We build spacecraft to order for single science customers. The next order is an unmanned probe that flies past Venus, measures the planet and the space on the way, and radios the results home.

1. Three craft this year: two to fly and one spare.
2. The launcher allots us 203 kg.
3. The craft stands on a flat adapter with five 10 mm bolts at 60° steps on a 1,470 mm circle. The sixth place is a gap 400 mm wide. Inside the bolts, a bore of 1,420 mm is free for 600 mm below the bolting face.
4. At launch it stays within 1.85 m diameter and 2.9 m above that face, and takes 7 g in any direction.
5. It draws 150 W from sunlight, from the Earth's orbit to Venus's, and stores 800 Wh. Valves and small actuators run on 28 V DC.
6. It sends with 3 W at 960 MHz. The main aerial needs a gain of 16 dB, follows the Earth from level to 80° up (Sun overhead), and holds its aim without power. A second aerial works whichever way the craft is turned.
7. A microwave radiometer for 13.5 and 19 mm waves sweeps at least 100° in under three minutes. A magnetometer sensor sits at least 1.2 m from the main electronics.
8. It holds its attitude within 1° about three axes, and can correct its course once by 30 m/s.
9. Electronics stay between 0 and 50 °C while the sunlight nearly doubles.
10. We fuel and charge it from outside, with its covers on. Nothing explosive may fire before it leaves the launcher.
11. Aim for $2 million a craft without instruments, and under $50,000 for special tools in all.
12. Our shop does machining, sheet metal and welding. It can't work magnesium, and its gear hobber cuts only plain teeth.

**Design reasoning**

**Layout and mechanisms**

1. **Launch sets the strength, flight sets the drives.** At 7 g every kilogram pulls with 69 N. In flight the joints feel little more than friction and cables. So the wings, the dish and the radiometer each get a launch latch, which keeps launch loads off their drives. I reckon with 11 kg for each wing, 11 kg for the dish with its yoke and 9 kg for the radiometer, all to be weighed.

2. **A six-sided bus on splayed legs.** The bolts lie at a radius of 735 mm. A bus with corners out there would have (735/475)² = 2.4 times the plan area of one with posts ending at 475. So the bus stays small, and six legs of three 20 x 1.5 mm tubes reach out to the bolts. Five feet bolt down. The sixth stands over the adapter's gap and carries the dish hinge. Six equipment cases close the sides, with their electronics screwed to the 5 mm outer wall, so that heat leaves there.

3. **Aluminium, paid for in mass.** Magnesium would be a third lighter, but the shop can't work it. Most milled and welded pieces are 6061-T6 and folded sheet is 5052-H32. This choice costs us the mass target.

4. **Two folding wings.** A module of 204 cells gives 3.75 W on 130 x 347 mm, or 83 W/m². A fixed collar filling the 1.85 m circle round a bus top of 0.90 m² has 1.79 m². That is 148 W before any loss at its round edge, so it fails. Two wings of 1,600 x 750 mm hold 48 modules: 48 x 3.75 = 180 W rated. Heat and the bus voltage leave an estimated 150 W.

5. **A spring opens each wing.** It moves once, so a motor would be dead weight. The spring has a rate of about 2.9 N/mm. Folded, it gives 385 N on a 24 mm lever, or 9 N m; open, 86 N on 58 mm, or 5 N m. An oil damper slows it. One hinge lug locates the wing and the other floats 1.7 mm each way, so a hot wing doesn't jam. The wings fold by 99° and lean in to a latch beam on the mast.

6. **A truss mast.** One central tube would land on the open middle of the upper ring, right above the fuel tank. Twenty welded tubes bring the load to four feet on the ring instead. The all-round aerial stands on top, and the magnetometer hangs just below it. Two crossing diagonals of 24 x 3 mm carry the radiometer.

7. **A mesh dish that stows under the bus.** At 960 MHz the wave is 312 mm long. A 1,220 mm dish at half efficiency gives 0.5 x (π x 1,220/312)² = 75, or 18.8 dB, and fits the adapter's bore. Openings with 16.4 mm sides are small against the wave, so mesh replaces solid sheet. The surface is a sphere within 7 mm of the paraboloid, so the ribs roll to one radius. One press tool makes all six gores, which spares the tool budget.

8. **A worm holds the aim.** A spur train would need a brake. The worm's lead angle is 4.1°, low enough to lock with ordinary grease friction.
   - Torque: 1.26 N m at the gearhead x 2.5 x 0.95 x 50 x 0.35 = 52 N m. In flight it needs a few; on the ground the dish's weight asks an estimated 44. The stepping motor takes about 28 minutes to swing the dish out by 110°.
   - Bearings: 52 N m on the wheel's 37.6 mm radius is 1.4 kN along the worm. That would be 45% of a 6201 ball bearing's static rating of about 3.1 kN, where a quarter is the usual advice for thrust on so small a bearing. So a double-row angular-contact bearing, a 3201, takes it in a seat 15.9 mm deep. It is rated at about 5.6 kN and made for thrust. Only ground tests and a jammed dish come near this load; the bearing is to be tested.
   - Shaft: 52 N m puts 3.5 kN on each end of the 5 mm wheel pin through the 15 mm shaft.
   - The wheel is a bought throated one, since our hobber can't cut it.

9. **The radiometer turns about an upright axis.** About a level axis, its beam would dip into the deck 290 mm below. Upright, its weight also asks no torque. Turning back from 1°/s in 0.1 s needs about 0.1 N m; the drive gives 1.4 x 3 x 0.95 = 4 N m. At launch, 9 kg x 69 N/kg x 0.21 m = 130 N m acts on its bracket joint. Three M8 at 11 kN on a face 30 mm high keep it shut to 3 x 11 x 30/6 = 165 N m. A quarter less preload, which a torque wrench can give, leaves 124 N m, so how to tighten them closely enough is to be worked out.

10. **The engine stands under the centre of mass.** With wings and dish out, that lies 52 mm toward the dish, so the engine does too. A 12 mm throat at about 13 bar gives 113 mm² x 1.3 MPa x 1.6 = 235 N. A gas jet gives about 0.5 N on 0.7 m, or 0.35 N m, which a thrust offset of 1.5 mm would beat. So four vanes in the exhaust steer during the burn. The spherical tank carries 16 bar at 1.6 x 98.75/(2 x 2.5) = 32 MPa in its wall. Its flange holds up to 54 kN on 24 M5 screws, 2.3 kN each, and needs a proof test.

11. **Attitude and heat.** Ten nitrogen jets at the feet turn the craft about all three axes, guided by Sun and Earth sensors and gyros. Eight louvres with bimetal coils open over one case as it warms. Polished, gold and white faces and a top blanket suit the other bays.

12. **Wiring and firing.** A ring harness joins the six bays. Most units outside the bus plug in from outside: six plugs in the deck, one on each corner post and one on each wing. Slack loops cross the wing and dish hinges. The firing banks charge only through an arming plug and a separation switch in series.

**Making three a year**

- Rings, plates and sheet: laser-cut, then folded or drilled. Of these, only the gores need a die.
- Cases, nodes, lugs and housings: milled from plate, with pocket corners to suit the cutter.
- Legs: welded first, then their seats are cut, so weld distortion doesn't reach the bolted faces.
- Mast tubes: sawn to a mitre, each with a 2 mm vent for welding and vacuum.
- Radiometer dish, top ring and nozzle: spun on simple mandrels.
- Dish rim, middle ring and ribs: rolled from extruded channel, whose dies count as special tools.
- Bought: cells, battery, radio, motors, bearings, valves, gas bottles, pin pullers and sensors.

**Assembly and service**

1. Bolt the legs between the rings.
2. Build engine, tank and bottles on the deck, and lift it in from below.
3. Load the cases and bolt them on. Their screws can still be reached from outside later.
4. Fit the shield, mast, aerial and instruments, then the radiometer.
5. Build the dish gearbox. The worm gets its thrust bearing on the bench, so no press load passes the teeth.
6. Fit the gas jets, hang dish and wings, and plug in.
7. Fuel and charge through the four fill ports. As drawn, they lie below the lower shield and need the dish swung out.

**Check against the brief**

- Three craft: the processes suit it.
- 203 kg: missed. The pieces come to an estimated 221 kg, plus about 6 kg of fuel and gas. So 24 kg must come off, and how much thinner the milled cases and the subchassis inside them can be at 7 g is to be worked out. What they can't yield is a question for the customer: which instruments may stay behind?
- Adapter: met. The stowed dish needs a 1,280 mm bore and 505 mm of depth, and the yoke 348 mm of the gap.
- Folded size: met, 1.65 m and 2.59 m.
- 7 g: to be tested. The diagonals' welds are a tight place, at an estimated 80 MPa.
- 150 W: to be tested; the estimate has no margin, so a closer sum must find some before release, or the wings need more cells. 800 Wh: met, 1,000 Wh. 28 V: met by the jet valves, the vane actuators and the dish and scan motors. These two are stepping motors, since two-phase servo motors would need 26 V at 400 Hz. They have no permanent magnets, which the magnetometer would feel.
- Gain of 16 dB: to be tested, 18.8 dB by sum. Following the Earth: met, 180° of travel. Unpowered hold: to be tested in vacuum, since it rests on friction. All-round aerial: fitted; its coverage is to be tested.
- Sweep: met, 120° in two minutes. A mast tube hides an estimated 4% of the aperture at the ends; how far that shifts the readings is to be worked out.
- Magnetometer: met, 1.4 m above the bus.
- 1° attitude: to be tested. 30 m/s: to be tested. 3.5 kg of fuel at 2,200 m/s gives 2,200 x 3.5/227 = 34 m/s.
- Temperatures: to be tested.
- Outside fuelling: missed once the dish is stowed, since it then lies under the fill valves. The four fill ports must come out at the lower shield's side, so that a fuelled craft can be drained on the launcher too. How their lines pass the deck's ribs and the jet vanes, and what holds the valves against a spanner, is to be worked out; the longer lines add mass. Charging the battery from outside: met, since the umbilical brings 40 V and the charger works from 37 V. Safe firing: met, since until separation the firing banks get no supply and each relay shorts its initiator.
- Cost: not costed; craft and tools must be priced against the $2 million and the $50,000 before release. Laser, milled and spun pieces and the single gore tool serve it; the dish's extrusion dies add to the tools.
- Shop limits: met, with aluminium and a bought worm wheel.

One more weak spot: the Earth sensor's hood passes the motor casing with only 2 mm to spare. Whether tolerances, bearing play and heat use that up must be worked out before release; if they do, the hood and its equally wide seat must move or get narrower.

The model that follows still lacks these two changes: mass and fill ports. Both hold up its release.

design.py (build123d, millimetres) builds the pieces and their assembly, and ends with product, the parts list, where each made piece names the folder of its shop programs. Its other words: bodies: what moves as one, the first standing still; joins: how the copies of a body hold; joints: a tree, each at 0 in the pose drawn; stops: copies that meet at the end of a range; loops: pins that close a linkage; couples: gears, screws, belts and cables; springs: their two ends; cables: drawn only; order: each copy with the way it comes from, and how far; show: about six seconds of the product at work; stands: false if it is held, hung or bolted down; mounted: what a wall, door or bench holds; bends: pressed aside as the other moves; yearly: how many are made in a year; spec: the ratings, loads, sizes and flows of such a product; drives: what moves each axis; tolerances: datums, sizes and fits that matter, by piece. Part 1 of 6:

FILE: design.py
import math
from collections import namedtuple
from contextlib import contextmanager
from functools import cache

from build123d import *


CORNERS, BAYS = range(-90, 270, 60), range(-60, 300, 60)
Z_LOW, Z_TOP, RING_T = 1390, 1780, 12
Z_BUS = (Z_LOW + Z_TOP) / 2
RING_OUT, RING_IN, RING_TIP, RING_EAR = 416, 340, 474, (515, 56)
RING_WAYS, RING_WAY_D, CABLE_WAY_D = [(382, -80), (382, 80)], 40, 12
POST_IN, POST_OUT, POST_SCREWS, LEG_T, SEAT, WELD_STOCK = 425, 475, (438, 463), 24, 13, 0.5
LEG_TUBE = (20, 1.5)
LEG_STRUTS = {"Upper leg strut": ((492, 1685), (700, 1280)), "Middle leg strut": ((491, 1510), (668, 1270)), "Lower leg strut": ((497, 1404), (645, 1242))}
Z_FOOT, PAD_T = 1175, 20
Z_PAD = Z_FOOT + PAD_T
FOOT_IN, FOOT_OUT, FOOT_SCREWS = 645, 722, (665, 705)
PAD_SIDE = [(628, 48), (680, 66), (735, 66), (762, 20)]
LAUNCHER_R, LAUNCHER_HOLE = 735, 10  # launch adapter bolts in five feet; the Earth sensor stows under the sixth
SEPARATION_AT = (744, 22)
TIE_BOLT, TIE_TUBE, TIE_FLAT, TIE_END = (650, 34), (20, 1.5), 45, 11
SUN_BRACKET, SUN_SENSOR_TOP = (28, 30, 16), (669, 1405)  # width, length of the collar, depth of the tail
SUN_SENSOR_SCREWS, SUN_SENSOR_DOWELS, SUN_SENSOR_FOOT = [(0, -9), (0, 9)], [(-10, 0), (10, 0)], 6

# Equipment cases and their subchassis
CASE_W, CASE_H, CASE_D, CASE_WALL, CASE_SIDE, CASE_FLANGE = 396, 340, 104, 5, 3, (389, 5)
CASE_SCREWS, CASE_SCREW_ROW = (-163, -98, -33, 33, 98, 163), 189
MODULE_ROWS, MODULE_SCREWS, FITTING_SCREW = (-123, -41, 41, 123), (-165, -55, 55, 165), (165, 82)
POWER_SCREWS, CASE_SENSORS = (-170, -103, -32, 32, 103, 170), [(-140, 14), (140, 14)]
CASE_RECESS, CASE_RECESSES = (52, 1.5), [(x, 135) for x in (-137, -69, 69, 137)] + [(69, 60), (-137, -28), (-69, -28), (69, -48), (137, -100)]
MODULE, MODULE_FLOOR, MODULE_LEDGE = (350, 150, 45), 3, 31
BOARD, BOARD_AT, BOARD_SCREW, BOARD_PLUGS = (210, 112, 1.6), (-55, 78), (98, 48), ((-62, 46), (82, 28), (30, 46))  # plugs: harness, supply, firing leads
TRANSFORMER, TRANSFORMER_AT = (70, 90, 42), (117, 78)
BATTERY, FUSE, FUSE_AT, FUSE_SCREWS, JUNCTION, JUNCTION_R = (350, 300, 110), (60, 25, 20), 80, (-22, 22), (250, 34, 28), 339
POWER_SWITCH, UMBILICAL_BAY, UMBILICAL_PANEL, UMBILICAL_PORTS, RECEPTACLE = (60, 40, 30), 120, (40, 190, 30), (-35, 35), (24, 26)
DECK_SOCKET, DECK_SOCKET_SCREW, DECK_THREAD, DECK_PLUG = (44, 3, 6), 17.5, (38, 25), (15, 44)  # flange and back; the barrel; foot and top of the plug, from the ring's underside
SOCKET, PLUG_H, SOCKET_SCREWS, JACK_SCREWS, Z_CORNER_SOCKET = (68, 16, 12), 18, [(-7, 0), (7, 0)], [(-29, 0), (29, 0)], 1757
UPPER_SHIELD, SHIELD_SCREW, SHIELD_WAYS, BLANKET_T = 510, (378, 150), (0, 180, 240), 0.5
LOWER_SHIELD, LOWER_SHIELD_H, LOWER_SHIELD_SCREW, SKIRT_WAY, EXHAUST_D = 373, 115, (390, 130), (170, 50), 210
FILL_PORT_D, LATCH_OPENING = 40, (-30, 90, -52, 52)
LOUVRE_BAY, LOUVRES, LOUVRE_PITCH, LOUVRE_AXIS = 60, 8, 36, 22
LOUVRE_RAIL, LOUVRE_BLADE, LOUVRE_PIVOT, PIVOT_SLOT = (16, 300, 35), (301.4, 34, 1.5), (10, 12, 6), 1.6
PLASMA_BOX, PLASMA_AT, PLASMA_PORTS, PLASMA_SINK, PLASMA_HORN = (455, 120, 45), (32, -123), (-35, 10), 10, (40, 100, 50)
ELECTROMETER_AT, ELECTROMETER_SCREW, SEAM_W = (-110, -12), (65, 25), 3
INLET_ROW, INLET_SCREWS, INLET_DOWELS = 14, (-9, 9), (-19, 19)
DUST_BRACKET, DUST_BRACKET_T = [(368, -160), (388, -160), (492, -84), (492, 152), (388, 160), (368, 160)], 4
DUST_PLATE, DUST_BOX, DUST_AT, DUST_SCREWS = (260, 146, 2), (230, 150, 36), (454, 35), [(x, y) for x in (-105, -43, 43, 105) for y in (-42, 42)]

# Propulsion and attitude gas
DECK, DECK_T, DECK_SCREWS, DECK_RIM, DECK_RIB = 360, 6, [(350, -150), (350, 0), (350, 150)], 340, (4, 50)
DECK_GRID, BOTTLE_RIBS, LATCH_RIBS = (150, -160), 30, 55  # ribs at x = +-150 and y = 150, at y = -160, and in pairs beside the bottles and the dish latch
DECK_WAY_D, CABLE_WAYS_R, HOSE_WAYS_R, HOSE_WAYS = 40, 175, 310, (305, 340, 110, 160)
Z_TANK, TANK_R, TANK_T, TANK_FLANGE, TANK_BOLTS, TANK_BOSS = 1618, 100, 2.5, (124, 9), 108, (17, 114)
BLADDER_T, BLADDER_RIM, BLADDER_SEAT = 1, 104, 0.4  # the rim is squeezed by a fifth when the flanges meet
BOTTLE_R, BOTTLE_AT, BOTTLES, BOTTLE_ENDS = 100, 232, (90, 0, 180), (122, 114)
REGULATOR, REGULATOR_AT, REGULATOR_PORT = (56, 100), 270, 14
LINE, START_LINE, LINE_BEND, LINE_SOCKET = (6.35, 0.9), (3.175, 0.7), 20, 8
HOSE_D, PORT, SMALL_PORT, CONNECTOR_H, SEALING_RING_T, INJECTOR_H = 4, 10, 6, 12, 1, 16
ENGINE_AT = (0, -52)  # under the centre of mass of the fuelled craft, with the wings open and the dish swung out as drawn
FUEL_VALVE_AT, FUEL_VALVE_H, FILL_VALVE_L = (115, 30), 38, 140
Z_EXIT, NOZZLE_EXIT, THROAT_D, CHAMBER, ENGINE_BOLTS = 1310, 76, 12, (70, 2, 60), 48
INJECTOR_SPIGOT, HEAD_SPACE, INJECTOR_ROOF, START_JET = 3, 19, (16, 4), 2  # the roof: radius and depth of a recess with a 45 degree wall
VANE_AXIS, VANE_POST, VANE_POSTS, VANE_DRIVE, VANE_DRIVE_AT = 1300, 64, 85, (40, 28, 28), 76
GYRO_UNIT, GYRO_AT, CARTRIDGE_R, START_PORT = (200, 120, 90), (0, -235), 78, 21
Z_JETS, JET_STALK, JET_STALK_AT, FRONT_STALK_AT, MANIFOLD = (1440, 1330), (14, 2), (682, 46), (690, -30), (64, 22, 28)
STALK_SOCKETS, YAW_MANIFOLD, YAW_JET_AT = (16, 8), (-12, 76), 60

# Mast
Z_DECK = Z_TOP + 1
MAST_FEET, MAST_FOOT_T, MAST_FOOT_SCREW = (210, -30, 30, 150), 16, (500, 17)
MAST_FOOT_SIDE = [(424, 16), (445, 48), (478, 48), (513, 26)]
BASE_R, REAR_BASE_R, SIDE_STRUT_AT, Z_CROSS, CROSS = 450, 438, (462, 30), 2105, (84, 60, 30)
MID_NODES, Z_MID, MID_NODE_SIDE, MID_FRAME = (-90, 30, 150), 2345, [(305, 22), (342, 34), (372, 34), (383, 18)], (189, 336)
GOLD_NODES, Z_GOLD, GOLD_NODE_SIDE, GOLD_FRAME = (-30, 90, 210), 2770, [(218, 17), (240, 31), (266, 31), (274, 16)], (135, 240)
NODE_T, FRAME_T, FRAME_FLANGE = 30, 2, 30
Z_RING, TOP_RING, TOP_NODE_R, TOP_NODE = 3320, (210, 30, 2), 180, (40, 50, 16)
LOWER_TUBE, MIDDLE_TUBE, UPPER_TUBE = (22, 1.5), (20, 1.5), (16, 1.5)
DIAGONAL_TUBE = (24, 3)  # they carry the radiometer in bending: 80 MPa at the welds in a 7 g launch
VENT_D, VENT_AT = 2, 50  # each welded tube breathes through one hole
LACING, LACING_AT = (0.8, 10), (0.25, 0.5, 0.75)
OMNI, OMNI_CAP, OMNI_RIVETS, Z_OMNI_RIVETS = (250, 3, 385), (262, 55), 40, 298
CAP_RIVETS, Z_CAP_RIVETS, CAP_BORE = 12, 46.5, 234
GUSSETS, GUSSET, GUSSET_SCREW = 8, (48, 225, 15), 146
MAGNETOMETER, MAGNETOMETER_AT, MAGNETOMETER_SCREW = (75, 165), (123, 16), 31
OMNI_BAND, OMNI_BAND_GAP = (4, 20), 3  # the gap is in degrees
ION_D, ION_AT, ION_T = 127, (435, 2265), 3
GEIGER_BOX, GEIGER_AT, GEIGER_TUBES, GEIGER_SHADE, SUN_FIN_AT = (190, 80, 80), (-70, -30), (-50, 10, 55), (210, 130), (110, 0)
LATCH_X, LATCH_SCREWS, LATCH_STROKE, LATCH_PIN_D = 358, (112, 137), 24, 6
SNUBBER_D, SNUBBER_SQUEEZE = 16, 2
INITIATOR_AT, INITIATOR_THREAD, INITIATOR_PLUG = 20, (24, 30), 42
SUN_GATE_AT = 0.32  # of the way up the left rear tube

# Wings: s runs outward from the hinge, h up from it
WING_X, WING_Z, WING_FOLD, HINGE_Y = 672, 1230, 99, 320
WING_ROOT, WING_L, WING_W, WING_TOP, WING_WAY, WING_SENSORS = 28, 1600, 750, 25, 160, (330, 425)
LUG_T, LUG_EYE, LUG_TAIL, CLEVIS_W, CLEVIS_R, CLEVIS_SCREWS, PIN_D = 16, 12, 178, 36, 14, (-40, -24), 6
LUG_BOLTS, LUG_DOWELS = [(s, -10) for s in range(56, 160, 32)], [(40, -10), (168, -10)]
HINGE_BEARING, HINGE_BALL, THRUST_WASHER, FORK_PLAY = (8, 16, 5), (13, 8), (10, 20, 1.5), 0.4  # GE 8 C: bore, outside and width of the ring; the ball
WING_SOCKET_AT = (280, -4)
EDGE_STRIP, EDGE_RIVET_H, WING_RIVETS = (1560, 10, 1), 2, range(60, 1600, 48)
SPINE_PLATE, TIP_STOP_AT = (170, 38, 1), (300, 15)
CLEVIS_DOWELS = [(-32, -12), (-32, 12)]
SPAR_DEPTH, WING_RIBS = (60, 30), (104, 340, 580, 840, 1100, 1352, 1590)
ROOT_BEAM, ROOT_BEAM_WALL, ROOT_BEAM_SCREWS = ((35, 65), (-2, 24)), 3, [(43, 11), (57, 11)]
CELLS, CELL_PITCH, CELL_LANE, CELL_SPINE = (6, 17), (21.7, 20.4), 24, 24  # a module is one string of 102 pairs
MODULES, MODULE_GAP, LANE_AFTER = 12, 0.7, 4
ANCHOR, HORN_EYE, HORN_SCREWS, SPRING_SEAT = (400, 1365), (55, 45), (92, 116), (24, 125)
ROD_END, CUP_FLOOR, PISTON, DAMPER_SPARE = 36, 4, (171, 179), 5
WING_SPRING = (35, 3.5, 17, 220)  # outside, wire, coils, free length
TAB_T, COMMAND_AT, COMMAND_POST, BUMPER_Y, EDGE_CLIPS = 4, 1352, 100, (-290, 60), range(120, 1600, 200)
COMMAND_TOP, COMMAND_WAY, COMMAND_ARM = 88, 1386, (70, 10, 0.5)  # each arm is a quarter wave at 890 MHz, less its end effect

# High-gain dish: a runs from the hinge away from the dish, b along the beam
DISH_HINGE, DISH_OPEN, DISH_TRAVEL, DISH_ARM, DISH_DROP = (0, -760, 1200), 110, 180, 730, 10
DISH_R, DISH_SPHERE, MESH_T = 610, 950, 0.8  # a sphere within 7 mm of the paraboloid
MESH_PITCH, MESH_WEB = 19, 2.6
RIM_IN, RIM_DEPTH, MID_RING_R, MID_RING, HUB_R, HUB_Z = 586, 57, 420, (22, 40), 128, (-6, 8)
RIB_W, RIB_DEPTH, RIB_T, RIB_RIVETS, GORE_TILT = 36, 22, 1, (200, 380, 520), 24
FEED_Z, FEED_D, FEED_TUBE, DIPOLE, STAY_D, STAY_FOOT, STAYS = 505, 235, (16, 2), (8, 70), 6, 330, (30, 150, 210, 330)
DIPOLE_Z, DIPOLES, DIPOLE_HUB, HUB_WEB = 450, range(45, 360, 90), (36, 16), 4
ARM_X, ARM_T, CROSSBAR_AT, CROSSBAR, BRIDGE_B, BRIDGE_T = 148, 20, 400, (40, 20), 52, 4
HOOD, HOOD_AT, EARTH_BOX, EARTH_BOX_AT = (112, 96, 50), (10, -22), (130, 86, 42), (105, -60)
EARTH_LEADS_Y = 46  # the Earth sensor's leads come down behind the hinge, outside the swing of its hood
EARTH_AMPLIFIER, EARTH_AMPLIFIER_AT, BRIDGE_SCREWS = (110, 40, 105), (-252, 36), (-10, -55, -100)
BRIDGE_DOWELS, EARTH_SEAT_R = (-32, -78), 17
FEED_SCREW_R = 28
KEEL_LUG, KEEL_LUG_T, LATCH_POST, LATCH_POST_SCREW = (220, -35), 11, (36, 24), 28  # the dish's launch latch

# Dish gearbox, about the hinge
SHAFT_D, GEARBOX_X, GEARBOX_R, WHEEL_ROOM, COVER_BOLTS = 15, (62, 136), 47, 41, 44
WORM_MODULE, WHEEL_TEETH, WORM_D, WORM_X, WORM_L = 1.5, 50, 20.8, 88, 32
WORM_HELIX, WORM_BACKLASH = math.degrees(math.asin(WORM_MODULE / WORM_D)), 0.25
WORM_LEAD = math.pi * WORM_MODULE / math.cos(math.radians(WORM_HELIX))
WORM_Y = (WORM_LEAD / math.pi * WHEEL_TEETH + WORM_D) / 2
SPUR_MODULE, PINION_TEETH, WORM_GEAR_TEETH, SCAN_GEAR_TEETH, SPUR_BACKLASH = 0.8, 20, 50, 60, 0.08
MOTOR_X = WORM_X + SPUR_MODULE * (PINION_TEETH + WORM_GEAR_TEETH) / 2
CASING, CASING_Z, CASING_SCREWS = ((60, 139), (20, 76)), (49, 74, 136), [(x, y) for x in (67, 131) for y in (26, 70)]
LID_SCREWS, SHELF, SHELF_SCREWS, PILLOW_X = [(84, 26), (84, 70), (135, 36.5), (135, 59.5)], (76, 100), (82, 118), (-82, -50)
DOWEL, SHELF_DOWELS, CASING_DOWELS = (4, 16), (69, 131), [(104, 25), (104, 71)]
FEEDTHROUGH_D, FEEDTHROUGH_AT = 7, -35

# Radiometer. Its scan axis is upright, so that the beam sweeps level and clear of the deck
SCAN_AT, SCAN_RANGE, SCAN_LUG_X, SCAN_BRACKET_T, SCAN_NOSE = (0, 215, Z_CROSS), (-60, 60), 48, 60, 24
SCAN_MOTOR_Y = -SPUR_MODULE * (PINION_TEETH + SCAN_GEAR_TEETH) / 2
CRADLE_Y, CRADLE_T, CRADLE_SCREW, LIMIT_SWITCH = 27, 6, (54, 13), (20, 10, 7, 4)
RADIOMETER_R, RADIOMETER_DEPTH, RADIOMETER_FLAT, RADIOMETER_T, RADIOMETER_SCREW = 242.5, 75, 50, 2, (27, 27)
SCAN_RISE = 35  # the drive's middle lies so far above the dish's
RADIOMETER_F = (RADIOMETER_R**2 - RADIOMETER_FLAT**2) / (4 * RADIOMETER_DEPTH)
FOCUS_Z = CRADLE_T + RADIOMETER_T + RADIOMETER_F - RADIOMETER_FLAT**2 / (4 * RADIOMETER_F)
PROBE_Z, FEED_GAP, SPLASH_D = 4.5, 16, 64
FEED_IMAGE = 1.8 * FEED_GAP  # the splash plate mirrors the guide's mouth so far ahead of it, seen through the cone; that image lies at the focus
WAVEGUIDE = (16, 1.5, round(FOCUS_Z - FEED_IMAGE))  # the 13 mm bore passes waves up to 22 mm; the channels are 13.5 and 19 mm
SCAN_LOCK, SCAN_FORK, SCAN_FORK_SCREWS = -95, (73, 20), (-126, -145)
RECEIVER, RECEIVER_X, INFRARED, INFRARED_AT, THERMOMETER_AT = (100, 130, 45), 122, (125, 85, 85), (272, 227), (224, 111)
HORNS, HORN_SEAT, HORN_TILT, HORN_MOUNT_SCREWS = (20, -20), (244, 22), 60, [(226, 34), (226, -34)]  # they look up at cold space

PITCH = {3: 0.5, 4: 0.7, 5: 0.8, 6: 1, 8: 1.25, 10: 1.5}
CLEARANCE = {3: 3.4, 4: 4.5, 5: 5.5, 6: 6.6, 8: 9}
CAP_HEAD, KEY = {3: 5.5, 4: 7, 5: 8.5, 6: 10, 8: 13}, {3: 2.5, 4: 3, 5: 4, 6: 5, 8: 6}
PRESS, SLIP, POST_D, LEAD_IN = 0.01, 0.02, 12, 0.5
DOWEL_PRESS, DOWEL_SLIP, DOWEL_SLOT = round(DOWEL[0] - PRESS, 2), round(DOWEL[0] + SLIP, 2), (6, 4.05, 2)
BEARINGS = {"6002": (15, 20.4, 32, 9), "3201": (12, 18.4, 32, 15.9), "626": (6, 10.2, 19, 6), "6000": (10, 15.1, 26, 8)}
BEARING_SEAT = {size: round(outside - PRESS, 3) for size, (_, _, outside, _) in BEARINGS.items()} | {"6000": BEARINGS["6000"][2] + SLIP}  # N7; H7 where only the inner ring is tight

X, Y, Z = Vector(1, 0, 0), Vector(0, 1, 0), Vector(0, 0, 1)
UP, DOWN = (Align.CENTER, Align.CENTER, Align.MIN), (Align.CENTER, Align.CENTER, Align.MAX)
CUT = Mode.SUBTRACT
Fold = namedtuple("Fold", "outline thickness flanges notches", defaults=[()])  # flanges: (from, to, [(angle, straight), ...]); bends have a radius of one thickness


# ---- Places, sketches and features that many pieces share ----

def sin(angle):
    return math.sin(math.radians(angle))


def cos(angle):
    return math.cos(math.radians(angle))


def polar(r, azimuth, z=0, side=0):
    return Vector(r * cos(azimuth) - side * sin(azimuth), r * sin(azimuth) + side * cos(azimuth), z)


def at(point, way=Z, across=None):
    return Plane(origin=tuple(point), z_dir=tuple(way), x_dir=across and tuple(across)).location


def spots(points, z=0, way=Z):
    return [at((x, y, z), way) for x, y, *_ in map(tuple, points)]


def around(points, azimuths):
    return [tuple(polar(r, azimuth, 0, side))[:2] for azimuth in azimuths for r, side in points]


def pair(point):
    return [(point[0], -point[1]), tuple(point)]


def four(point):
    return pair(point) + pair((-point[0], point[1]))


def symmetric(side):
    return [(x, -y) for x, y in side] + side[::-1]


def corners(face, convex):
    def sharp(vertex):
        ways = [(edge % end) * (1 - 2 * end) for edge in face.edges() for end in (0, 1) if (edge @ end - Vector(vertex)).length < 1e-5]
        middle = ways[0] + ways[1]
        return middle.length > 0.1 and face.is_inside(Vector(vertex) + middle.normalized() * 0.3) == convex

    return [vertex for vertex in face.vertices() if sharp(vertex)]


def profile(points=(), discs=(), inside=0, outside=0, plane=Plane.XY):
    """A polygon joined with discs (x, y, r), its inside and outside corners rounded."""
    with BuildSketch(plane) as sketch:
        if points:
            turning = sum(a[0] * b[1] - a[1] * b[0] for a, b in zip(points, [*points[1:], points[0]]))
            Polygon(*(points if turning > 0 else points[::-1]), align=None)
        for x, y, r in discs:
            with Locations((x, y)):
                Circle(r)
        for radius, convex in ((inside, False), (outside, True)):
            if radius and (chosen := corners(sketch.sketch_local.face(), convex)):
                fillet(chosen, radius)
    return sketch.sketch


def box(x0, x1, y0, y1, radius=0):
    with BuildSketch() as sketch, Locations(((x0 + x1) / 2, (y0 + y1) / 2)):
        RectangleRounded(x1 - x0, y1 - y0, radius) if radius else Rectangle(x1 - x0, y1 - y0)
    return sketch.sketch


def centred(length, width, radius=0):
    return box(-length / 2, length / 2, -width / 2, width / 2, radius)


def hexagon(apothem, radius=0):
    return profile(around([(apothem / cos(30), 0)], CORNERS), outside=radius)


def slab(sketch, low, high, mode=Mode.ADD):
    extrude(Pos(0, 0, low) * sketch, amount=high - low, dir=Z, mode=mode)


def turned(points, mode=Mode.ADD):
    revolve(profile(points, plane=Plane.XZ), Axis.Z, mode=mode)


def rod(d, low, high, where=Location(), mode=Mode.ADD):
    with Locations(where * Pos(0, 0, low)):
        Cylinder(d / 2, high - low, align=UP, mode=mode)


def drilled(places, d, depth):
    with Locations(*places):
        Cylinder(d / 2, depth, align=DOWN, mode=CUT)


def tapped(places, d, depth):
    drilled(places, d, depth)
    drilled(places, round(d - PITCH[d] + 0.01, 1), depth + 3 * PITCH[d])


def countersunk(places, d, depth):
    drilled(places, CLEARANCE[d], depth)
    with Locations(*places):
        Cone(d / 2, 1.12 * d, 0.62 * d, align=DOWN, mode=CUT)


def hole_and_slot(hole, slot, z, depth):
    """Up from z, for two dowels that stand in another piece: the slot points at the hole, so the pitches needn't agree."""
    drilled(spots([hole], z, -Z), DOWEL_SLIP, depth)
    slab(at((*slot, 0), Z, Vector(slot) - Vector(hole)) * centred(*DOWEL_SLOT), z, z + depth, CUT)


def bearing_seat(places, size):
    d = BEARING_SEAT[size]
    drilled(places, d, BEARINGS[size][3])
    with Locations(*places):
        Cone(d / 2, d / 2 + LEAD_IN, LEAD_IN, align=DOWN, mode=CUT)


def folded(fold):
    """A sheet lying on z = 0 with its flanges."""
    t = fold.thickness
    slab(profile(fold.outline), 0, t)
    for start, end, legs in fold.flanges:
        edge = Vector(end) - Vector(start)
        section = Plane(origin=(*start, t / 2), x_dir=edge.cross(Z), z_dir=-edge)
        here, heading = Vector(), 0
        for angle, straight in legs:
            centre = here + polar(math.copysign(1.5 * t, angle), heading + 90)
            with BuildSketch(section) as leg:
                with BuildLine():
                    arcs = [CenterArc(centre, r, heading - math.copysign(90, angle), angle) for r in (t, 2 * t)]
                    run = polar(straight, heading + angle)
                    Line(arcs[0] @ 0, arcs[1] @ 0)
                    Polyline(arcs[0] @ 1, arcs[0] @ 1 + run, arcs[1] @ 1 + run, arcs[1] @ 1)
                make_face()
            extrude(leg.sketch, amount=edge.length, dir=edge.normalized())
            here, heading = (arcs[0] @ 1 + arcs[1] @ 1) / 2 + run, heading + angle
    for notch in fold.notches:
        extrude(profile(notch), amount=150, both=True, mode=CUT)


def notches(apothem, bays, sides, width):
    """Gaps through the flanges of a six-sided sheet, each as its plan, from inside the bend outward."""
    return [around([(apothem - 2, side - width / 2), (apothem + 150, side - width / 2), (apothem + 150, side + width / 2), (apothem - 2, side + width / 2)], (bay,)) for bay in bays for side in sides]


def edges_up(outline, which, legs, inset=0):
    """Flanges on those edges of an outline that runs counterclockwise."""
    ends = [(Vector(outline[k]), Vector(outline[(k + 1) % len(outline)])) for k in which]
    return [(tuple(a + (b - a).normalized() * inset)[:2], tuple(b - (b - a).normalized() * inset)[:2], legs) for a, b in ends]


def gear(module, teeth, backlash, helix=0, addendum=1):
    """Involute teeth of 20 degrees, one of them on +x."""
    pitch = module / cos(helix) * teeth / 2
    pressure = math.atan(math.tan(math.radians(20)) / cos(helix))
    base, root, tip = pitch * math.cos(pressure), pitch - 1.25 * module, pitch + addendum * module
    involute = lambda angle: math.tan(angle) - angle
    half = lambda r: math.degrees(math.pi / 2 / teeth - backlash / 2 / pitch + involute(pressure) - involute(math.acos(min(1, base / r))))
    with BuildSketch() as sketch:
        with BuildLine():
            for k in range(teeth):
                flanks = [[polar(r, 360 * k / teeth + side * half(r)) for r in (root, pitch, tip)] for side in (-1, 1)]
                for flank in flanks:
                    ThreePointArc(*flank)
                Line(flanks[0][2], flanks[1][2])
                Line(flanks[1][0], polar(root, 360 * (k + 1) / teeth - half(root)))
        make_face()
    return sketch.sketch


def tube(size, length):
    with BuildPart() as part:
        rod(size[0], 0, length)
        rod(size[0] - 2 * size[1], 0, length, mode=CUT)
    return part.part


def standoff(length):
    with BuildPart() as part:
        rod(POST_D, 0, length)
        tapped([at((0, 0, length)), at((0, 0, 0), -Z)], 5, 14)
    return part.part


def housing_screws(size):
    return [(side * (size[0] / 2 - 6), 0) for side in (-1, 1)]


def housing(size, wall=3):
    """An instrument box, open toward its seat at z = 0, with a tapped hole in each end wall."""
    length, width, height = size
    slab(centred(length, width, 3), 0, height)
    slab(centred(length - 24, width - 2 * wall, 10.5), 0, height - wall, CUT)
    tapped(spots(housing_screws(size), 0, -Z), 4, 12)


def unit(size, holes=(), d=4, depth=10):
    """The outside of a bought box, with tapped holes in its seat."""
    with BuildPart() as part:
        slab(centred(*size[:2], 3), 0, size[2])
        if holes:
            drilled(spots(holes, 0, -Z), d, depth)
    return part.part


# ---- Bus frame and legs ----

def case_screw_seats(z):
    return [at(polar(RING_OUT, bay, z, side), polar(1, bay)) for bay in BAYS for side in CASE_SCREWS]


def frame_ring(tip, width):
    corner = (RING_OUT - width / 2 * sin(30)) / cos(30)
    side = [(corner, width / 2), (tip, width / 2)] if tip > corner + 1 else [(corner, width / 2)]
    slab(profile(around(symmetric(side), CORNERS), inside=5), 0, RING_T)
    slab(hexagon(RING_IN, 30), 0, RING_T, CUT)
    drilled(spots(around(RING_WAYS, BAYS), RING_T), RING_WAY_D, RING_T)
    tapped(case_screw_seats(RING_T / 2), 5, 13)


POST_SPOTS = around([(r, 0) for r in POST_SCREWS], CORNERS)
DECK_SPOTS = around(DECK_SCREWS, BAYS)
DECK_SOCKET_SPOTS = four((DECK_SOCKET_SCREW, DECK_SOCKET_SCREW))
SKIRT_BAYS = (-60, 60, 120, 240)
ANCHOR_SCREW = (395, 28)
ANCHOR_FEET = pair((ANCHOR_SCREW[0] - ANCHOR[0], ANCHOR_SCREW[1]))


def make_upper_ring():
    with BuildPart() as part:
        frame_ring(*RING_EAR)
        countersunk(spots(POST_SPOTS, RING_T), 6, RING_T)
        drilled(spots(around(pair(MAST_FOOT_SCREW), MAST_FEET), RING_T), 6, RING_T)
        drilled(spots(around(pair(SHIELD_SCREW), BAYS) + JUNCTION_SPOTS, RING_T), 4, RING_T)
        drilled(spots(around([(r + x, side + y) for r, side in RING_WAYS for x, y in DECK_SOCKET_SPOTS], SHIELD_WAYS), RING_T), 3, RING_T)
    return part.part


def make_lower_ring():
    with BuildPart() as part:
        frame_ring(RING_TIP, 22)
        countersunk(spots(POST_SPOTS, 0, -Z), 6, RING_T)
        drilled(spots(DECK_SPOTS + around(pair(ANCHOR_SCREW), (0, 180)), RING_T), 5, RING_T)
        drilled(spots(around(pair(LOWER_SHIELD_SCREW), SKIRT_BAYS), RING_T), 4, RING_T)
    return part.part


def leg_axis(name):
    """A strut's two ends and its direction, in the plane of the leg."""
    top, bottom = (Vector(r, z - Z_PAD) for r, z in LEG_STRUTS[name])
    return top, bottom, (bottom - top).normalized()


def leg_seat(name, end):
    """Inner and outer corner of a strut's seat, and the strut's direction."""
    *ends, way = leg_axis(name)
    return ends[end] + way.cross(Z) * SEAT, ends[end] - way.cross(Z) * SEAT, way


POST_ENDS = (Z_LOW + RING_T - Z_PAD, Z_TOP - RING_T - Z_PAD)


def corner_post(stock=0):
    """stock: what is left on the seats of a leg, to be cut true after welding."""
    low, high = POST_ENDS
    outline = [(POST_IN, low - stock), (POST_OUT + 2, low - stock)]
    for name in reversed(LEG_STRUTS):
        inner, outer, way = leg_seat(name, 0)
        across = (outer - inner).normalized()
        under = inner if name == "Lower leg strut" else inner - across * ((inner.X - POST_OUT) / across.X)
        outline += [tuple(p)[:2] for p in (under, outer, outer - way * ((outer.X - POST_OUT) / way.X))]
    with BuildPart() as part:
        slab(profile(outline + [(POST_OUT, high + stock), (POST_IN, high + stock)], inside=3.5), -LEG_T / 2, LEG_T / 2)
        for y0, y1 in ((low + 28, (low + high) / 2 - 4), ((low + high) / 2 + 4, high - 28)):
            for side in (-1, 1):
                slab(box(POST_IN + 5, POST_OUT - 5, y0, y1, 8.5), *sorted((side * 2, side * LEG_T / 2)), CUT)
    return part.part


def make_corner_post():
    with BuildPart() as part:
        add(corner_post())
        tapped([at((r, y, 0), way) for r in POST_SCREWS for y, way in zip(POST_ENDS, (-Y, Y))], 6, 15)
        tapped([at((POST_OUT, Z_CORNER_SOCKET - Z_PAD, side), X) for side, _ in SOCKET_SCREWS], 3, 9.5)
    return part.part


def leg_foot(stock=0):
    seats = [tuple(p)[:2] for name in LEG_STRUTS for p in leg_seat(name, 1)[1::-1]]
    with BuildPart() as part:
        slab(profile([(FOOT_IN, 0), (FOOT_OUT, 0), (FOOT_OUT, 25), *seats], inside=3.5), -LEG_T / 2, LEG_T / 2)
        if stock:
            slab(box(FOOT_IN, FOOT_OUT, -stock, 0), -LEG_T / 2, LEG_T / 2)
        drilled(spots([(688, 45)], LEG_T / 2), 24, LEG_T)
    return part.part


def make_leg_foot():
    with BuildPart() as part:
        add(leg_foot())
        tapped([at((r, 0, 0), -Y) for r in FOOT_SCREWS], 6, 15)
    return part.part


def leg_strut_length(name):
    return math.dist(*LEG_STRUTS[name])


def leg_strut(name):
    d, wall = LEG_TUBE
    with BuildPart() as part:
        add(tube(LEG_TUBE, leg_strut_length(name)))
        drilled([at((d / 2, 0, VENT_AT), X)], VENT_D, wall + 1)
    return part.part


def make_upper_leg_strut():
    return leg_strut("Upper leg strut")


def make_middle_leg_strut():
    return leg_strut("Middle leg strut")


def make_lower_leg_strut():
    return leg_strut("Lower leg strut")


COLLAR_BORE = LEG_TUBE[0] + 0.25


def sun_sensor_bracket(stock=0):
    """A collar round the upper strut, with a tail to the middle one, so that it can't roll."""
    (width, length, tail), r, z = SUN_BRACKET, SUN_SENSOR_TOP[0], SUN_SENSOR_TOP[1] - Z_PAD
    (top, _, way), (middle, _, slant) = leg_axis("Upper leg strut"), leg_axis("Middle leg strut")
    out, flank = Z.cross(way), Z.cross(slant)
    mouth = top + way * ((z - top.Y - out.Y * width / 2) / way.Y)
    on_collar = lambda along, across: tuple(mouth + way * along + out * across)[:2]
    on_middle = lambda along: on_collar(along, (LEG_TUBE[0] / 2 - (mouth + way * along - middle).dot(flank)) / out.dot(flank))
    outline = [on_collar(0, width / 2 + stock / out.Y), (r + 16, z + stock), (r + 16, z - 12), on_collar(length, width / 2), on_middle(length), on_middle(length - tail), on_collar(length - tail, -width / 2), on_collar(0, -width / 2)]
    with BuildPart() as part:
        slab(profile(outline, inside=5.5), -width / 2, width / 2)
        drilled([at(mouth, -way)], COLLAR_BORE, length)
    return part.part


def make_sun_sensor_bracket():
    seats = lambda points: [at((SUN_SENSOR_TOP[0] + x, SUN_SENSOR_TOP[1] - Z_PAD, y), Y) for x, y in points]
    with BuildPart() as part:
        add(sun_sensor_bracket())
        tapped(seats(SUN_SENSOR_SCREWS), 3, 7.5)
        drilled(seats(SUN_SENSOR_DOWELS), DOWEL_PRESS, 9)
    return part.part


def pad_holes():
    countersunk(spots([(r, 0) for r in FOOT_SCREWS], 0, -Z), 6, PAD_T)
    drilled(spots(pair(TIE_BOLT), PAD_T), 6, PAD_T)


def make_foot_pad():
    under_clevis = lambda points: [p for s, y in points for p in pair(tuple(polar(WING_X + s, 30, 0, y - HINGE_Y))[:2])]
    with BuildPart() as part:
        slab(profile(symmetric(PAD_SIDE), outside=8), 0, PAD_T)
        pad_holes()
        drilled(spots(under_clevis([(s, 0) for s in CLEVIS_SCREWS]), PAD_T), 5, PAD_T)
        drilled(spots(under_clevis(CLEVIS_DOWELS), PAD_T), DOWEL_PRESS, PAD_T)
        drilled(spots([(LAUNCHER_R, 0)], PAD_T), LAUNCHER_HOLE + 0.5, PAD_T)
        drilled(spots([SEPARATION_AT], PAD_T), 6, PAD_T)
        drilled(spots(pair(JET_STALK_AT), PAD_T), JET_STALK[0] + 0.1, STALK_SOCKETS[0])
    return part.part


def make_separation_switch():
    with BuildPart() as part:  # the launch adapter holds its plunger in
        turned([(0, -PAD_T - 2), (2, -PAD_T - 2), (2, -12), (3, -12), (3, 0), (8, 0), (8, 24), (0, 24)])
    return part.part


SHELF_R = -DISH_HINGE[1] - sum(SHELF) / 2
PILLOW_SCREWS, PILLOW_DOWELS = ([(SHELF_R + 6 * side, sum(PILLOW_X) / 2 + 8 * side * hand) for side in (-1, 1)] for hand in (-1, 1))
HINGE_DOWELS = PILLOW_DOWELS + [(SHELF_R, x) for x in SHELF_DOWELS]


def make_hinge_pad():
    near, far = -DISH_HINGE[1] - SHELF[1], -DISH_HINGE[1] - SHELF[0] - 1
    side = [(628, 48), (near, 66), (near, 140), (far, 140), (far, 42), (748, 30)]
    with BuildPart() as part:
        slab(profile(symmetric(side), inside=5.5, outside=4), 0, PAD_T)
        pad_holes()
        drilled(spots([(SHELF_R, x) for x in SHELF_SCREWS], PAD_T), CLEARANCE[6], PAD_T)
        drilled(spots(PILLOW_SCREWS, PAD_T), CLEARANCE[5], PAD_T)
        drilled(spots(HINGE_DOWELS, PAD_T), DOWEL_PRESS, PAD_T)
        drilled(spots([FRONT_STALK_AT], PAD_T), JET_STALK[0] + 0.1, STALK_SOCKETS[0])
    return part.part


TIE_SPAN = (polar(TIE_BOLT[0], 30, 0, -TIE_BOLT[1]) - polar(TIE_BOLT[0], -30, 0, TIE_BOLT[1])).length


def make_foot_tie():
    (d, wall), half = TIE_TUBE, TIE_SPAN / 2 + TIE_END
    wide, neck = math.pi * (d - wall) / 2 + wall, half - TIE_FLAT - 1.2 * d
    with BuildPart() as part:
        for size, flat, mode in ((d, (wide, 2 * wall, 0.1), Mode.ADD), (d - 2 * wall, (wide - 2 * wall + 0.2, 0.06, 0.02), CUT)):
            full = centred(size, size, size / 2 - 0.01)
            stations = [(TIE_FLAT - half, centred(*flat)), (-neck, full), (neck, full), (half - TIE_FLAT, centred(*flat))]
            stations = [(-half, centred(*flat)), *stations, (half, centred(*flat))] if mode == Mode.ADD else stations
            loft([Plane.YZ.offset(x) * section for x, section in stations], ruled=True, mode=mode)
        drilled(spots([(-TIE_SPAN / 2, 0), (TIE_SPAN / 2, 0)], wall), CLEARANCE[6], 2 * wall)
    return part.part


# ---- Cases, electronics and thermal control ----

MODULE_SPOTS = [(x, y) for y in MODULE_ROWS for x in MODULE_SCREWS]
CASE_SPOTS = [(x, side * CASE_SCREW_ROW) for x in CASE_SCREWS for side in (-1, 1)]


def case(module_spots):
    slab(centred(CASE_W, CASE_FLANGE[0], 4), 0, CASE_FLANGE[1])
    slab(centred(CASE_W, CASE_H, 4), CASE_FLANGE[1], CASE_D)
    slab(centred(CASE_W - 2 * CASE_SIDE, CASE_H - 2 * CASE_SIDE, 10.5), 0, CASE_D - CASE_WALL, CUT)
    drilled(spots(CASE_SPOTS, CASE_FLANGE[1]), CLEARANCE[5], CASE_FLANGE[1])
    countersunk(spots(module_spots, CASE_D), 4, CASE_WALL)


@cache
def make_case():
    with BuildPart() as part:
        case(MODULE_SPOTS)
        drilled(spots(four(FITTING_SCREW), CASE_D), 4, CASE_WALL)
    return part.part


INLET_SPOTS, INLET_DOWEL_SPOTS = ([(FITTING_SCREW[0] + x, FITTING_SCREW[1] + INLET_ROW) for x in row] for row in (INLET_SCREWS, INLET_DOWELS))
PLASMA_SPOTS = [(side * FITTING_SCREW[0], -FITTING_SCREW[1]) for side in (-1, 1)]


def make_polished_case():
    with BuildPart() as part:
        case(MODULE_SPOTS)
        drilled(spots(PLASMA_SPOTS + INLET_SPOTS, CASE_D), 4, CASE_WALL)
        drilled(spots(INLET_DOWEL_SPOTS, CASE_D), DOWEL_PRESS, CASE_WALL)
    return part.part


def make_white_case():
    with BuildPart() as part:
        case([(x, y) for y in MODULE_ROWS for x in POWER_SCREWS])
        drilled(spots(CASE_RECESSES, CASE_D), *CASE_RECESS)
    return part.part


def make_temperature_sensor():
    return unit((12, 8, 4))


BOARD_SPOTS = [(BOARD_AT[0] + x, BOARD_AT[1] + y) for x, y in four(BOARD_SCREW)]


def make_subchassis():
    length, width, height = MODULE
    with BuildPart() as part:
        slab(box(-length / 2, length / 2, 0, width, 3), 0, height)
        slab(box(-171, 61, 13, width - 4, 8.5), MODULE_LEDGE, height, CUT)
        for pocket in ((-146, 36, 13, width - 4), (-171, 61, 38, 118), (65, 171, 13, width - 4)):
            slab(box(*pocket, 8.5), MODULE_FLOOR, height, CUT)
        tapped(spots(BOARD_SPOTS, MODULE_LEDGE), 3, 8)
        tapped([at((x, 0, height / 2), -Y) for x in MODULE_SCREWS], 4, 8.5)
    return part.part


@cache
def make_board():
    with BuildPart() as part:
        slab(centred(*BOARD[:2]), 0, BOARD[2])
        drilled(spots(four(BOARD_SCREW), BOARD[2]), 3.2, BOARD[2])
    return part.part


def make_transformer():
    return unit(TRANSFORMER)


JUNCTION_SCREWS = [(-30, -10), (30, -10)]
JUNCTION_SPOTS = around([(JUNCTION_R - y, x) for x, y in JUNCTION_SCREWS], BAYS)


def make_junction_strip():
    with BuildPart() as part:
        slab(centred(*JUNCTION[:2], 3), 0, JUNCTION[2])
        drilled(spots(JUNCTION_SCREWS, JUNCTION[2]), CLEARANCE[4], JUNCTION[2])
    return part.part

def make_deck_receptacle():
    (flange, thick, back), (d, length) = DECK_SOCKET, DECK_THREAD
    with BuildPart() as part:
        slab(centred(flange, flange, 4), -thick, 0)
        turned([(0, -thick - back), (15, -thick - back), (15, 0), (d / 2, 0), (d / 2, length - 1), (d / 2 - 1, length), (0, length)])
        drilled(spots(DECK_SOCKET_SPOTS), CLEARANCE[3], thick)
    return part.part


def make_deck_plug():
    (foot, top), (d, length) = DECK_PLUG, DECK_THREAD
    with BuildPart() as part:
        turned([(d / 2, foot), (d / 2 + 3, foot), (d / 2 + 3, length + 4), (16, length + 6), (16, top - 1), (15, top), (0, top), (0, length), (d / 2, length)])
    return part.part


def make_harness_receptacle():
    with BuildPart() as part:
        slab(centred(*SOCKET[:2], 3), 0, SOCKET[2])
        for points, d, depth in ((SOCKET_SCREWS, CLEARANCE[3], SOCKET[2]), (SOCKET_SCREWS, 6, 4), (JACK_SCREWS, 3, 9)):
            drilled(spots(points, SOCKET[2]), d, depth)
    return part.part


def make_harness_plug():
    return unit((*SOCKET[:2], PLUG_H), JACK_SCREWS, CLEARANCE[3], PLUG_H)


def grommet(d, length):
    with BuildPart() as part:
        turned([(d / 2 - 1.8, -length), (d / 2 - 0.05, -length), (d / 2 - 0.05, 0), (d / 2 + 2, 0), (d / 2 + 2, 1), (d / 2 - 1.8, 1)])
    return part.part


def make_large_grommet():
    return grommet(RING_WAY_D, RING_T)


def make_small_grommet():
    return grommet(CABLE_WAY_D, 4)


FUSE_SPOTS = [(x, side * FUSE_AT) for x in FUSE_SCREWS for side in (-1, 1)]  # the fuse and the power switch


def make_battery():
    with BuildPart() as part:
        add(unit(BATTERY, MODULE_SPOTS))
        drilled(spots(FUSE_SPOTS, BATTERY[2]), 4, 8)
    return part.part


def make_battery_fuse():
    return unit(FUSE, [(x, 0) for x in FUSE_SCREWS], CLEARANCE[4], FUSE[2])


def make_power_switch():
    return unit(POWER_SWITCH, [(x, 0) for x in FUSE_SCREWS], CLEARANCE[4], POWER_SWITCH[2])


def make_umbilical_panel():
    width, length, height = UMBILICAL_PANEL
    with BuildPart() as part:
        slab(centred(width, length, 3), 0, height)
        drilled(spots(pair((0, FITTING_SCREW[1])), height), CLEARANCE[4], height)
        drilled(spots([(0, y) for y in UMBILICAL_PORTS], height), *RECEPTACLE)
        drilled([at((width / 2, y, 12), X) for y in UMBILICAL_PORTS], CABLE_WAY_D, width / 2)
    return part.part


def make_umbilical_receptacle():
    with BuildPart() as part:
        turned([(0, -12), (11.95, -12), (11.95, 0), (16, 0), (16, 3), (12, 3), (12, 16), (10, 16), (10, 5), (0, 5)])
    return part.part


def make_arming_plug():
    with BuildPart() as part:
        turned([(0, -12), (11.95, -12), (11.95, 0), (16, 0), (16, 3), (14, 3), (14, 24), (0, 24)])
    return part.part


@cache
def make_bought_subchassis(screw_spots=MODULE_SCREWS):
    length, width, height = MODULE
    with BuildPart() as part:
        slab(box(-length / 2, length / 2, 0, width, 3), 0, height)
        drilled([at((x, 0, height / 2), -Y) for x in screw_spots], 4, 9)
    return part.part


def make_power_unit():
    return make_bought_subchassis(POWER_SCREWS)


MIRROR_OUTLINE = symmetric([(-CASE_W / 2 - 0.5, CASE_H / 2), (CASE_W / 2 + 0.5, CASE_H / 2)])
MIRROR_SHIELD = Fold(MIRROR_OUTLINE, 0.5, edges_up(MIRROR_OUTLINE, (1, 3), [(90, 85)]))
UPPER_OUTLINE = around(pair((UPPER_SHIELD, CASE_W / 2)), BAYS)
UPPER_SHIELD_FOLD = Fold(UPPER_OUTLINE, 1, edges_up(UPPER_OUTLINE, range(0, 12, 2), [(-90, 18)]), notches(UPPER_SHIELD, BAYS, CASE_SCREWS, 12))  # a key reaches the cases' screws through the notches
LOWER_OUTLINE = around(pair((LOWER_SHIELD, 212)), BAYS)
LOWER_SHIELD_FOLD = Fold(LOWER_OUTLINE, 1, edges_up(LOWER_OUTLINE, (0, 4, 6, 10), [(90, LOWER_SHIELD_H - 4), (-90, 22)]) + edges_up(LOWER_OUTLINE, (2, 8), [(90, LOWER_SHIELD_H - 32)]),
                         notches(LOWER_SHIELD, (60,), (-SKIRT_WAY[0],), 14) + notches(LOWER_SHIELD, (60, 120, 240), (SKIRT_WAY[0],), 14))  # it drops off past the gas hoses, the fill valves and the dish latch
SHADE_OUTLINE = [(-205, 0), (-90, 0), (-120, 110), (-235, 215), (-245, 190)]
HINGE_SHADE = Fold(SHADE_OUTLINE, 1.5, edges_up(SHADE_OUTLINE, (0,), [(90, 25)]))


def make_mirror_shield():
    with BuildPart() as part:
        folded(MIRROR_SHIELD)
    return part.part


DUST_FEET = [(-90, DUST_BOX[2] / 2), (90, DUST_BOX[2] / 2)]
DUST_FOOT_SPOTS = [(DUST_AT[0] + out, DUST_AT[1] + side) for side, out in DUST_FEET]
DUST_SPOTS = around(DUST_FOOT_SPOTS, (-60,))


def make_upper_shield():
    with BuildPart() as part:
        folded(UPPER_SHIELD_FOLD)
        drilled(spots(around(pair(SHIELD_SCREW), BAYS) + DUST_SPOTS, 1), CLEARANCE[4], 1)
        drilled(spots(around(pair(MAST_FOOT_SCREW), MAST_FEET), 1), CLEARANCE[6], 1)
        drilled(spots(around(RING_WAYS, SHIELD_WAYS), 1), RING_WAY_D, 1)
    return part.part


def make_upper_blanket():
    with BuildPart() as part:
        slab(profile(around(pair((UPPER_SHIELD - 2, CASE_W / 2 - 2)), BAYS)), 0, BLANKET_T)
        for azimuth in MAST_FEET:
            slab(Rot(0, 0, azimuth) * box(420, 580, -52, 52, 5), 0, BLANKET_T, CUT)
        slab(Rot(0, 0, -60) * box(364, 580, -164, 235, 5), 0, BLANKET_T, CUT)
        drilled(spots(around(pair(SHIELD_SCREW), BAYS[1:]), BLANKET_T), 10, BLANKET_T)
        drilled(spots(around(RING_WAYS, SHIELD_WAYS), BLANKET_T), RING_WAY_D + 6, BLANKET_T)
    return part.part


LATCH_POST_AT = Vector(DISH_HINGE) + Vector(0, DISH_ARM - KEEL_LUG[0], -DISH_DROP - KEEL_LUG[1])
LATCH_POST_H = Z_LOW - DECK_T - LATCH_POST_AT.Z
LATCH_POST_SPOTS = [(side * LATCH_POST_SCREW, LATCH_POST_AT.Y) for side in (-1, 1)]


def make_lower_shield():
    with BuildPart() as part:
        folded(LOWER_SHIELD_FOLD)
        drilled(spots([ENGINE_AT], 1), EXHAUST_D, 1)
        drilled(spots([seat.position for seat in VALVE_SEATS], 1), FILL_PORT_D, 1)
        slab(Pos(0, LATCH_POST_AT.Y) * box(*LATCH_OPENING, 15), 0, 1, CUT)
        drilled(spots(around(pair(LOWER_SHIELD_SCREW), SKIRT_BAYS), LOWER_SHIELD_H), CLEARANCE[4], 1)
    return part.part


def make_hinge_shade():
    with BuildPart() as part:
        folded(HINGE_SHADE)
    return part.part


LOUVRE_ROWS = [(k - (LOUVRES - 1) / 2) * LOUVRE_PITCH for k in range(LOUVRES)]


def make_louvre_rail():
    width, length, height = LOUVRE_RAIL
    with BuildPart() as part:
        slab(centred(width, length), 0, height)
        drilled(spots(pair((0, FITTING_SCREW[1])), height), CLEARANCE[4], height)
        drilled([at((width / 2, y, LOUVRE_AXIS), X) for y in LOUVRE_ROWS], 4.2, width)
    return part.part


def make_louvre_blade():
    with BuildPart() as part:
        slab(centred(*LOUVRE_BLADE[:2], 2), -LOUVRE_BLADE[2] / 2, LOUVRE_BLADE[2] / 2)
    return part.part


PIVOT_BLANK = [(0, -LOUVRE_PIVOT[1]), (LOUVRE_PIVOT[0] / 2, -LOUVRE_PIVOT[1]), (LOUVRE_PIVOT[0] / 2, 0), (2, 0), (2, 24.5), (1.5, 25), (0, 25)]


def make_louvre_pivot():
    d, length, slot = LOUVRE_PIVOT
    with BuildPart() as part:
        turned(PIVOT_BLANK)
        slab(centred(d + 2, PIVOT_SLOT), -length, slot - length, CUT)
    return part.part


def make_bimetal_can():
    with BuildPart() as part:
        turned([(4.1, 0), (12, 0), (12, 8), (4.1, 8)])
    return part.part


def make_bimetal_arbor():
    with BuildPart() as part:
        turned([(2.02, 0.5), (4, 0.5), (4, 8), (2.02, 8)])
    return part.part


# ---- Instruments on the bus ----

ELECTROMETER_SPOTS = [(ELECTROMETER_AT[0] + x, ELECTROMETER_AT[1] + y) for x, y in four(ELECTROMETER_SCREW)]


def make_plasma_box():
    length, width, height = PLASMA_BOX
    with BuildPart() as part:
        slab(centred(length, width, 3), 0, height)
        for x0, x1 in ((6 - length / 2, -3), (3, length / 2 - 70)):
            slab(box(x0, x1, 4 - width / 2, width / 2 - 28, 8.5), 0, height - 3, CUT)
        for d, depth in ((CLEARANCE[4], height), (8, PLASMA_SINK)):
            drilled(spots([(x - PLASMA_AT[0], y - PLASMA_AT[1]) for x, y in PLASMA_SPOTS], height), d, depth)
        drilled([at((-length / 2, y, height / 2), -X) for y in PLASMA_PORTS], 24, 8)
        drilled(spots(ELECTROMETER_SPOTS, height), CLEARANCE[3], 3)
        slab(centred(SEAM_W, width), height - 1, height, CUT)
    return part.part


def make_plasma_electrometer():
    return unit((150, 70, 34), four(ELECTROMETER_SCREW), 3, 8)


PLASMA_SEAT, COLLECTOR_AT = PLASMA_HORN[0] - 6, 21


def make_plasma_horn():
    width, height, thick = PLASMA_HORN
    with BuildPart() as part:
        slab(profile([(0, 66), (0, 0), (16, 66 - height), (28, 66 - height), (PLASMA_SEAT, -8), (PLASMA_SEAT, INLET_ROW + 6), (width, 35), (width, 66)], inside=8.5), -thick / 2, thick / 2)
        for row, d in ((INLET_SCREWS, CLEARANCE[4]), (INLET_DOWELS, DOWEL_SLIP)):
            drilled([at((PLASMA_SEAT, INLET_ROW, z), X) for z in row], d, PLASMA_SEAT)
        slab(Pos(width / 2, 0) * centred(SEAM_W, 2 * height), thick / 2 - 1, thick / 2, CUT)
        drilled([at((width / 2, 66, 0), Y)], 24, 66 - COLLECTOR_AT)
        drilled([at((width / 2, COLLECTOR_AT + 6, -thick / 2), -Z)], 5, thick / 2)
    return part.part


def make_plasma_collector():
    with BuildPart() as part:
        rod(23.8, 0, 20)
    return part.part


def make_plasma_cap():
    with BuildPart() as part:
        turned([(0, -10), (11.95, -10), (11.95, 0), (19, 0), (19, 10), (14, 16), (0, 16)])
        drilled([at((0, 0, 16))], 10, 26)
    return part.part


DUST_RISE = 13


def make_dust_bracket():
    with BuildPart() as part:
        slab(profile(DUST_BRACKET, outside=5), 0, DUST_BRACKET_T)
        drilled(spots(pair(SHIELD_SCREW) + DUST_FOOT_SPOTS, DUST_BRACKET_T), CLEARANCE[4], DUST_BRACKET_T)
    return part.part


def make_dust_box():
    length, width, height = DUST_BOX
    with BuildPart() as part:
        slab(centred(length, width, 3), 0, height)
        slab(box(14 - length / 2, length / 2 - 14, DUST_RISE - 34, DUST_RISE + 34, 8.5), 3, height, CUT)
        slab(box(-75, 75, 5 - width / 2, DUST_RISE - 50, 8.5), 3, height, CUT)
        tapped(spots([(x, y + DUST_RISE) for x, y in DUST_SCREWS], height), 3, 8)
        tapped([at((x, -width / 2, z), -Y) for x, z in DUST_FEET], 4, 10)
        drilled([at((0, DUST_RISE, 3))], 8, 3)
    return part.part


def make_dust_plate():
    with BuildPart() as part:
        slab(centred(*DUST_PLATE[:2], 2), 0, DUST_PLATE[2])
        drilled(spots(DUST_SCREWS, DUST_PLATE[2]), CLEARANCE[3], DUST_PLATE[2])
    return part.part


def make_dust_microphone():
    return unit((60, 40, 20))


def make_sun_sensor():
    with BuildPart() as part:
        extrude(profile([(-16, 0), (16, 0), (16, 10), (-8, 32), (-16, 32)], plane=Plane.XZ), amount=14, both=True)
        drilled(spots(SUN_SENSOR_SCREWS, 32), CLEARANCE[3], 32)
        drilled(spots(SUN_SENSOR_SCREWS, 32), 6, 32 - SUN_SENSOR_FOOT)
        hole_and_slot(*SUN_SENSOR_DOWELS, 0, 9)
    return part.part



TANK_POSTS, TANK_BOLT_ANGLES = (90, 210, 330), range(0, 360, 15)
TANK_BOLT_SPOTS = around([(TANK_BOLTS, 0)], TANK_BOLT_ANGLES)
ENGINE_SPOTS, VANE_POST_SPOTS = around([(ENGINE_BOLTS, 0)], range(0, 360, 90)), around([(VANE_POSTS, 0)], range(45, 360, 90))
VALVE_FEET, GYRO_FEET = [(0, -18), (0, 18)], four((88, 48))
ENGINE = Pos(*ENGINE_AT, 0)
# The fuel valve and the three regulators stand on the deck, each with a fill valve in its foot
VALVE_SEATS = [Rot(0, 0, azimuth) * Pos(r, 0, 0) for r, azimuth in [FUEL_VALVE_AT] + [(REGULATOR_AT, bottle - 45) for bottle in BOTTLES]]


def on(frame, *points):
    return [(frame * Pos(point)).position for point in points]


def make_engine_deck():
    """A plate on a grid of ribs, milled from the solid: loaded, it sags 0.45 mm in a 7 g launch, and its first mode lies at 80 Hz."""
    valve_feet = [spot for seat in VALVE_SEATS for spot in on(seat, *VALVE_FEET)]
    (thick, depth), (grid, front) = DECK_RIB, DECK_GRID
    # Each rib: its direction, where it starts, and how far aside it lies
    ribs = [(90, -2 * DECK, side * grid) for side in (-1, 1)] + [(0, -2 * DECK, y) for y in DECK_GRID]
    ribs += [(azimuth, grid, side * BOTTLE_RIBS) for azimuth in BOTTLES for side in (-1, 1)] + [(-90, -front, side * LATCH_RIBS) for side in (-1, 1)]
    with BuildPart() as part:
        slab(hexagon(DECK, 20), 0, DECK_T)
        slab(hexagon(DECK_RIM, 10.5 + thick), -depth, 0)
        with BuildSketch() as pockets:
            add(hexagon(DECK_RIM - thick))
            for azimuth, start, aside in ribs:
                add(Rot(0, 0, azimuth) * box(start, 2 * DECK, aside - thick / 2, aside + thick / 2), mode=CUT)
            fillet(pockets.vertices(), 10.5)
        extrude(amount=-depth, mode=CUT)
        drilled(spots([ENGINE_AT], DECK_T), 84, DECK_T)
        drilled(spots(DECK_SPOTS + on(ENGINE, *VANE_POST_SPOTS, (0, -CARTRIDGE_R)) + around([(TANK_BOLTS, 0)], TANK_POSTS) + valve_feet + on(Pos(*GYRO_AT, 0), *GYRO_FEET), DECK_T), CLEARANCE[5], DECK_T)
        drilled(spots(around([(BOTTLE_AT, 0)], BOTTLES), DECK_T), CLEARANCE[8], DECK_T)
        drilled(spots(on(ENGINE, *ENGINE_SPOTS) + LATCH_POST_SPOTS, DECK_T), 5, DECK_T)
        drilled(spots([seat.position for seat in VALVE_SEATS], DECK_T), 18, DECK_T)
        drilled(spots(around([(CABLE_WAYS_R, 0)], range(45, 360, 90)) + around([(HOSE_WAYS_R, 0)], HOSE_WAYS), DECK_T), DECK_WAY_D, DECK_T)
    return part.part


def make_tank_half():
    (flange, thick), (boss, face), inner = TANK_FLANGE, TANK_BOSS, TANK_R - TANK_T
    floor = math.sqrt(inner**2 - boss**2)
    with BuildPart() as part:
        with BuildSketch(Plane.XZ):
            Circle(TANK_R)
            Rectangle(2 * flange, 2 * thick)
            Rectangle(2 * boss, 2 * face)
            Circle(inner, mode=CUT)
            with Locations((0, -floor)):
                Rectangle(2 * boss, TANK_T, align=(Align.CENTER, Align.MAX))
            Rectangle(2 * BLADDER_RIM + 0.8, 2 * BLADDER_SEAT, mode=CUT)
            Rectangle(flange, face, align=(Align.MIN, Align.MAX), mode=Mode.INTERSECT)
        revolve(axis=Axis.Z)
        tapped([at((0, 0, -face), -Z)], PORT, PORT)
        drilled([at((0, 0, -face), -Z)], 4.5, face - floor)
        drilled(spots(TANK_BOLT_SPOTS), CLEARANCE[5], thick)
    return part.part


def make_tank_bladder():
    with BuildPart() as part:
        with BuildSketch(Plane.XZ):
            Circle(TANK_R - 8)
            Rectangle(2 * BLADDER_RIM, 2 * BLADDER_T)
            Circle(TANK_R - 8 - BLADDER_T, mode=CUT)
            Rectangle(BLADDER_RIM, TANK_R, align=(Align.MIN, Align.MIN), mode=Mode.INTERSECT)
        revolve(axis=Axis.Z)
    return part.part


def compression_nut(spot, top, d):
    """The nut of a compression port, whose ferrule is swaged onto a tube of that diameter."""
    slab(Pos(*spot) * hexagon(d / 2 + 2.5), top - LINE_SOCKET, top)
    drilled(spots([spot], top), d, LINE_SOCKET)


def make_gas_bottle():
    foot, port = BOTTLE_ENDS
    with BuildPart() as part:
        Sphere(BOTTLE_R)
        rod(26, -foot, port - LINE_SOCKET)
        compression_nut((0, 0), port, LINE[0])
        drilled([at((0, 0, -foot), -Z)], 8, 14)
    return part.part


STUD_L = {PORT: 9, SMALL_PORT: 6}
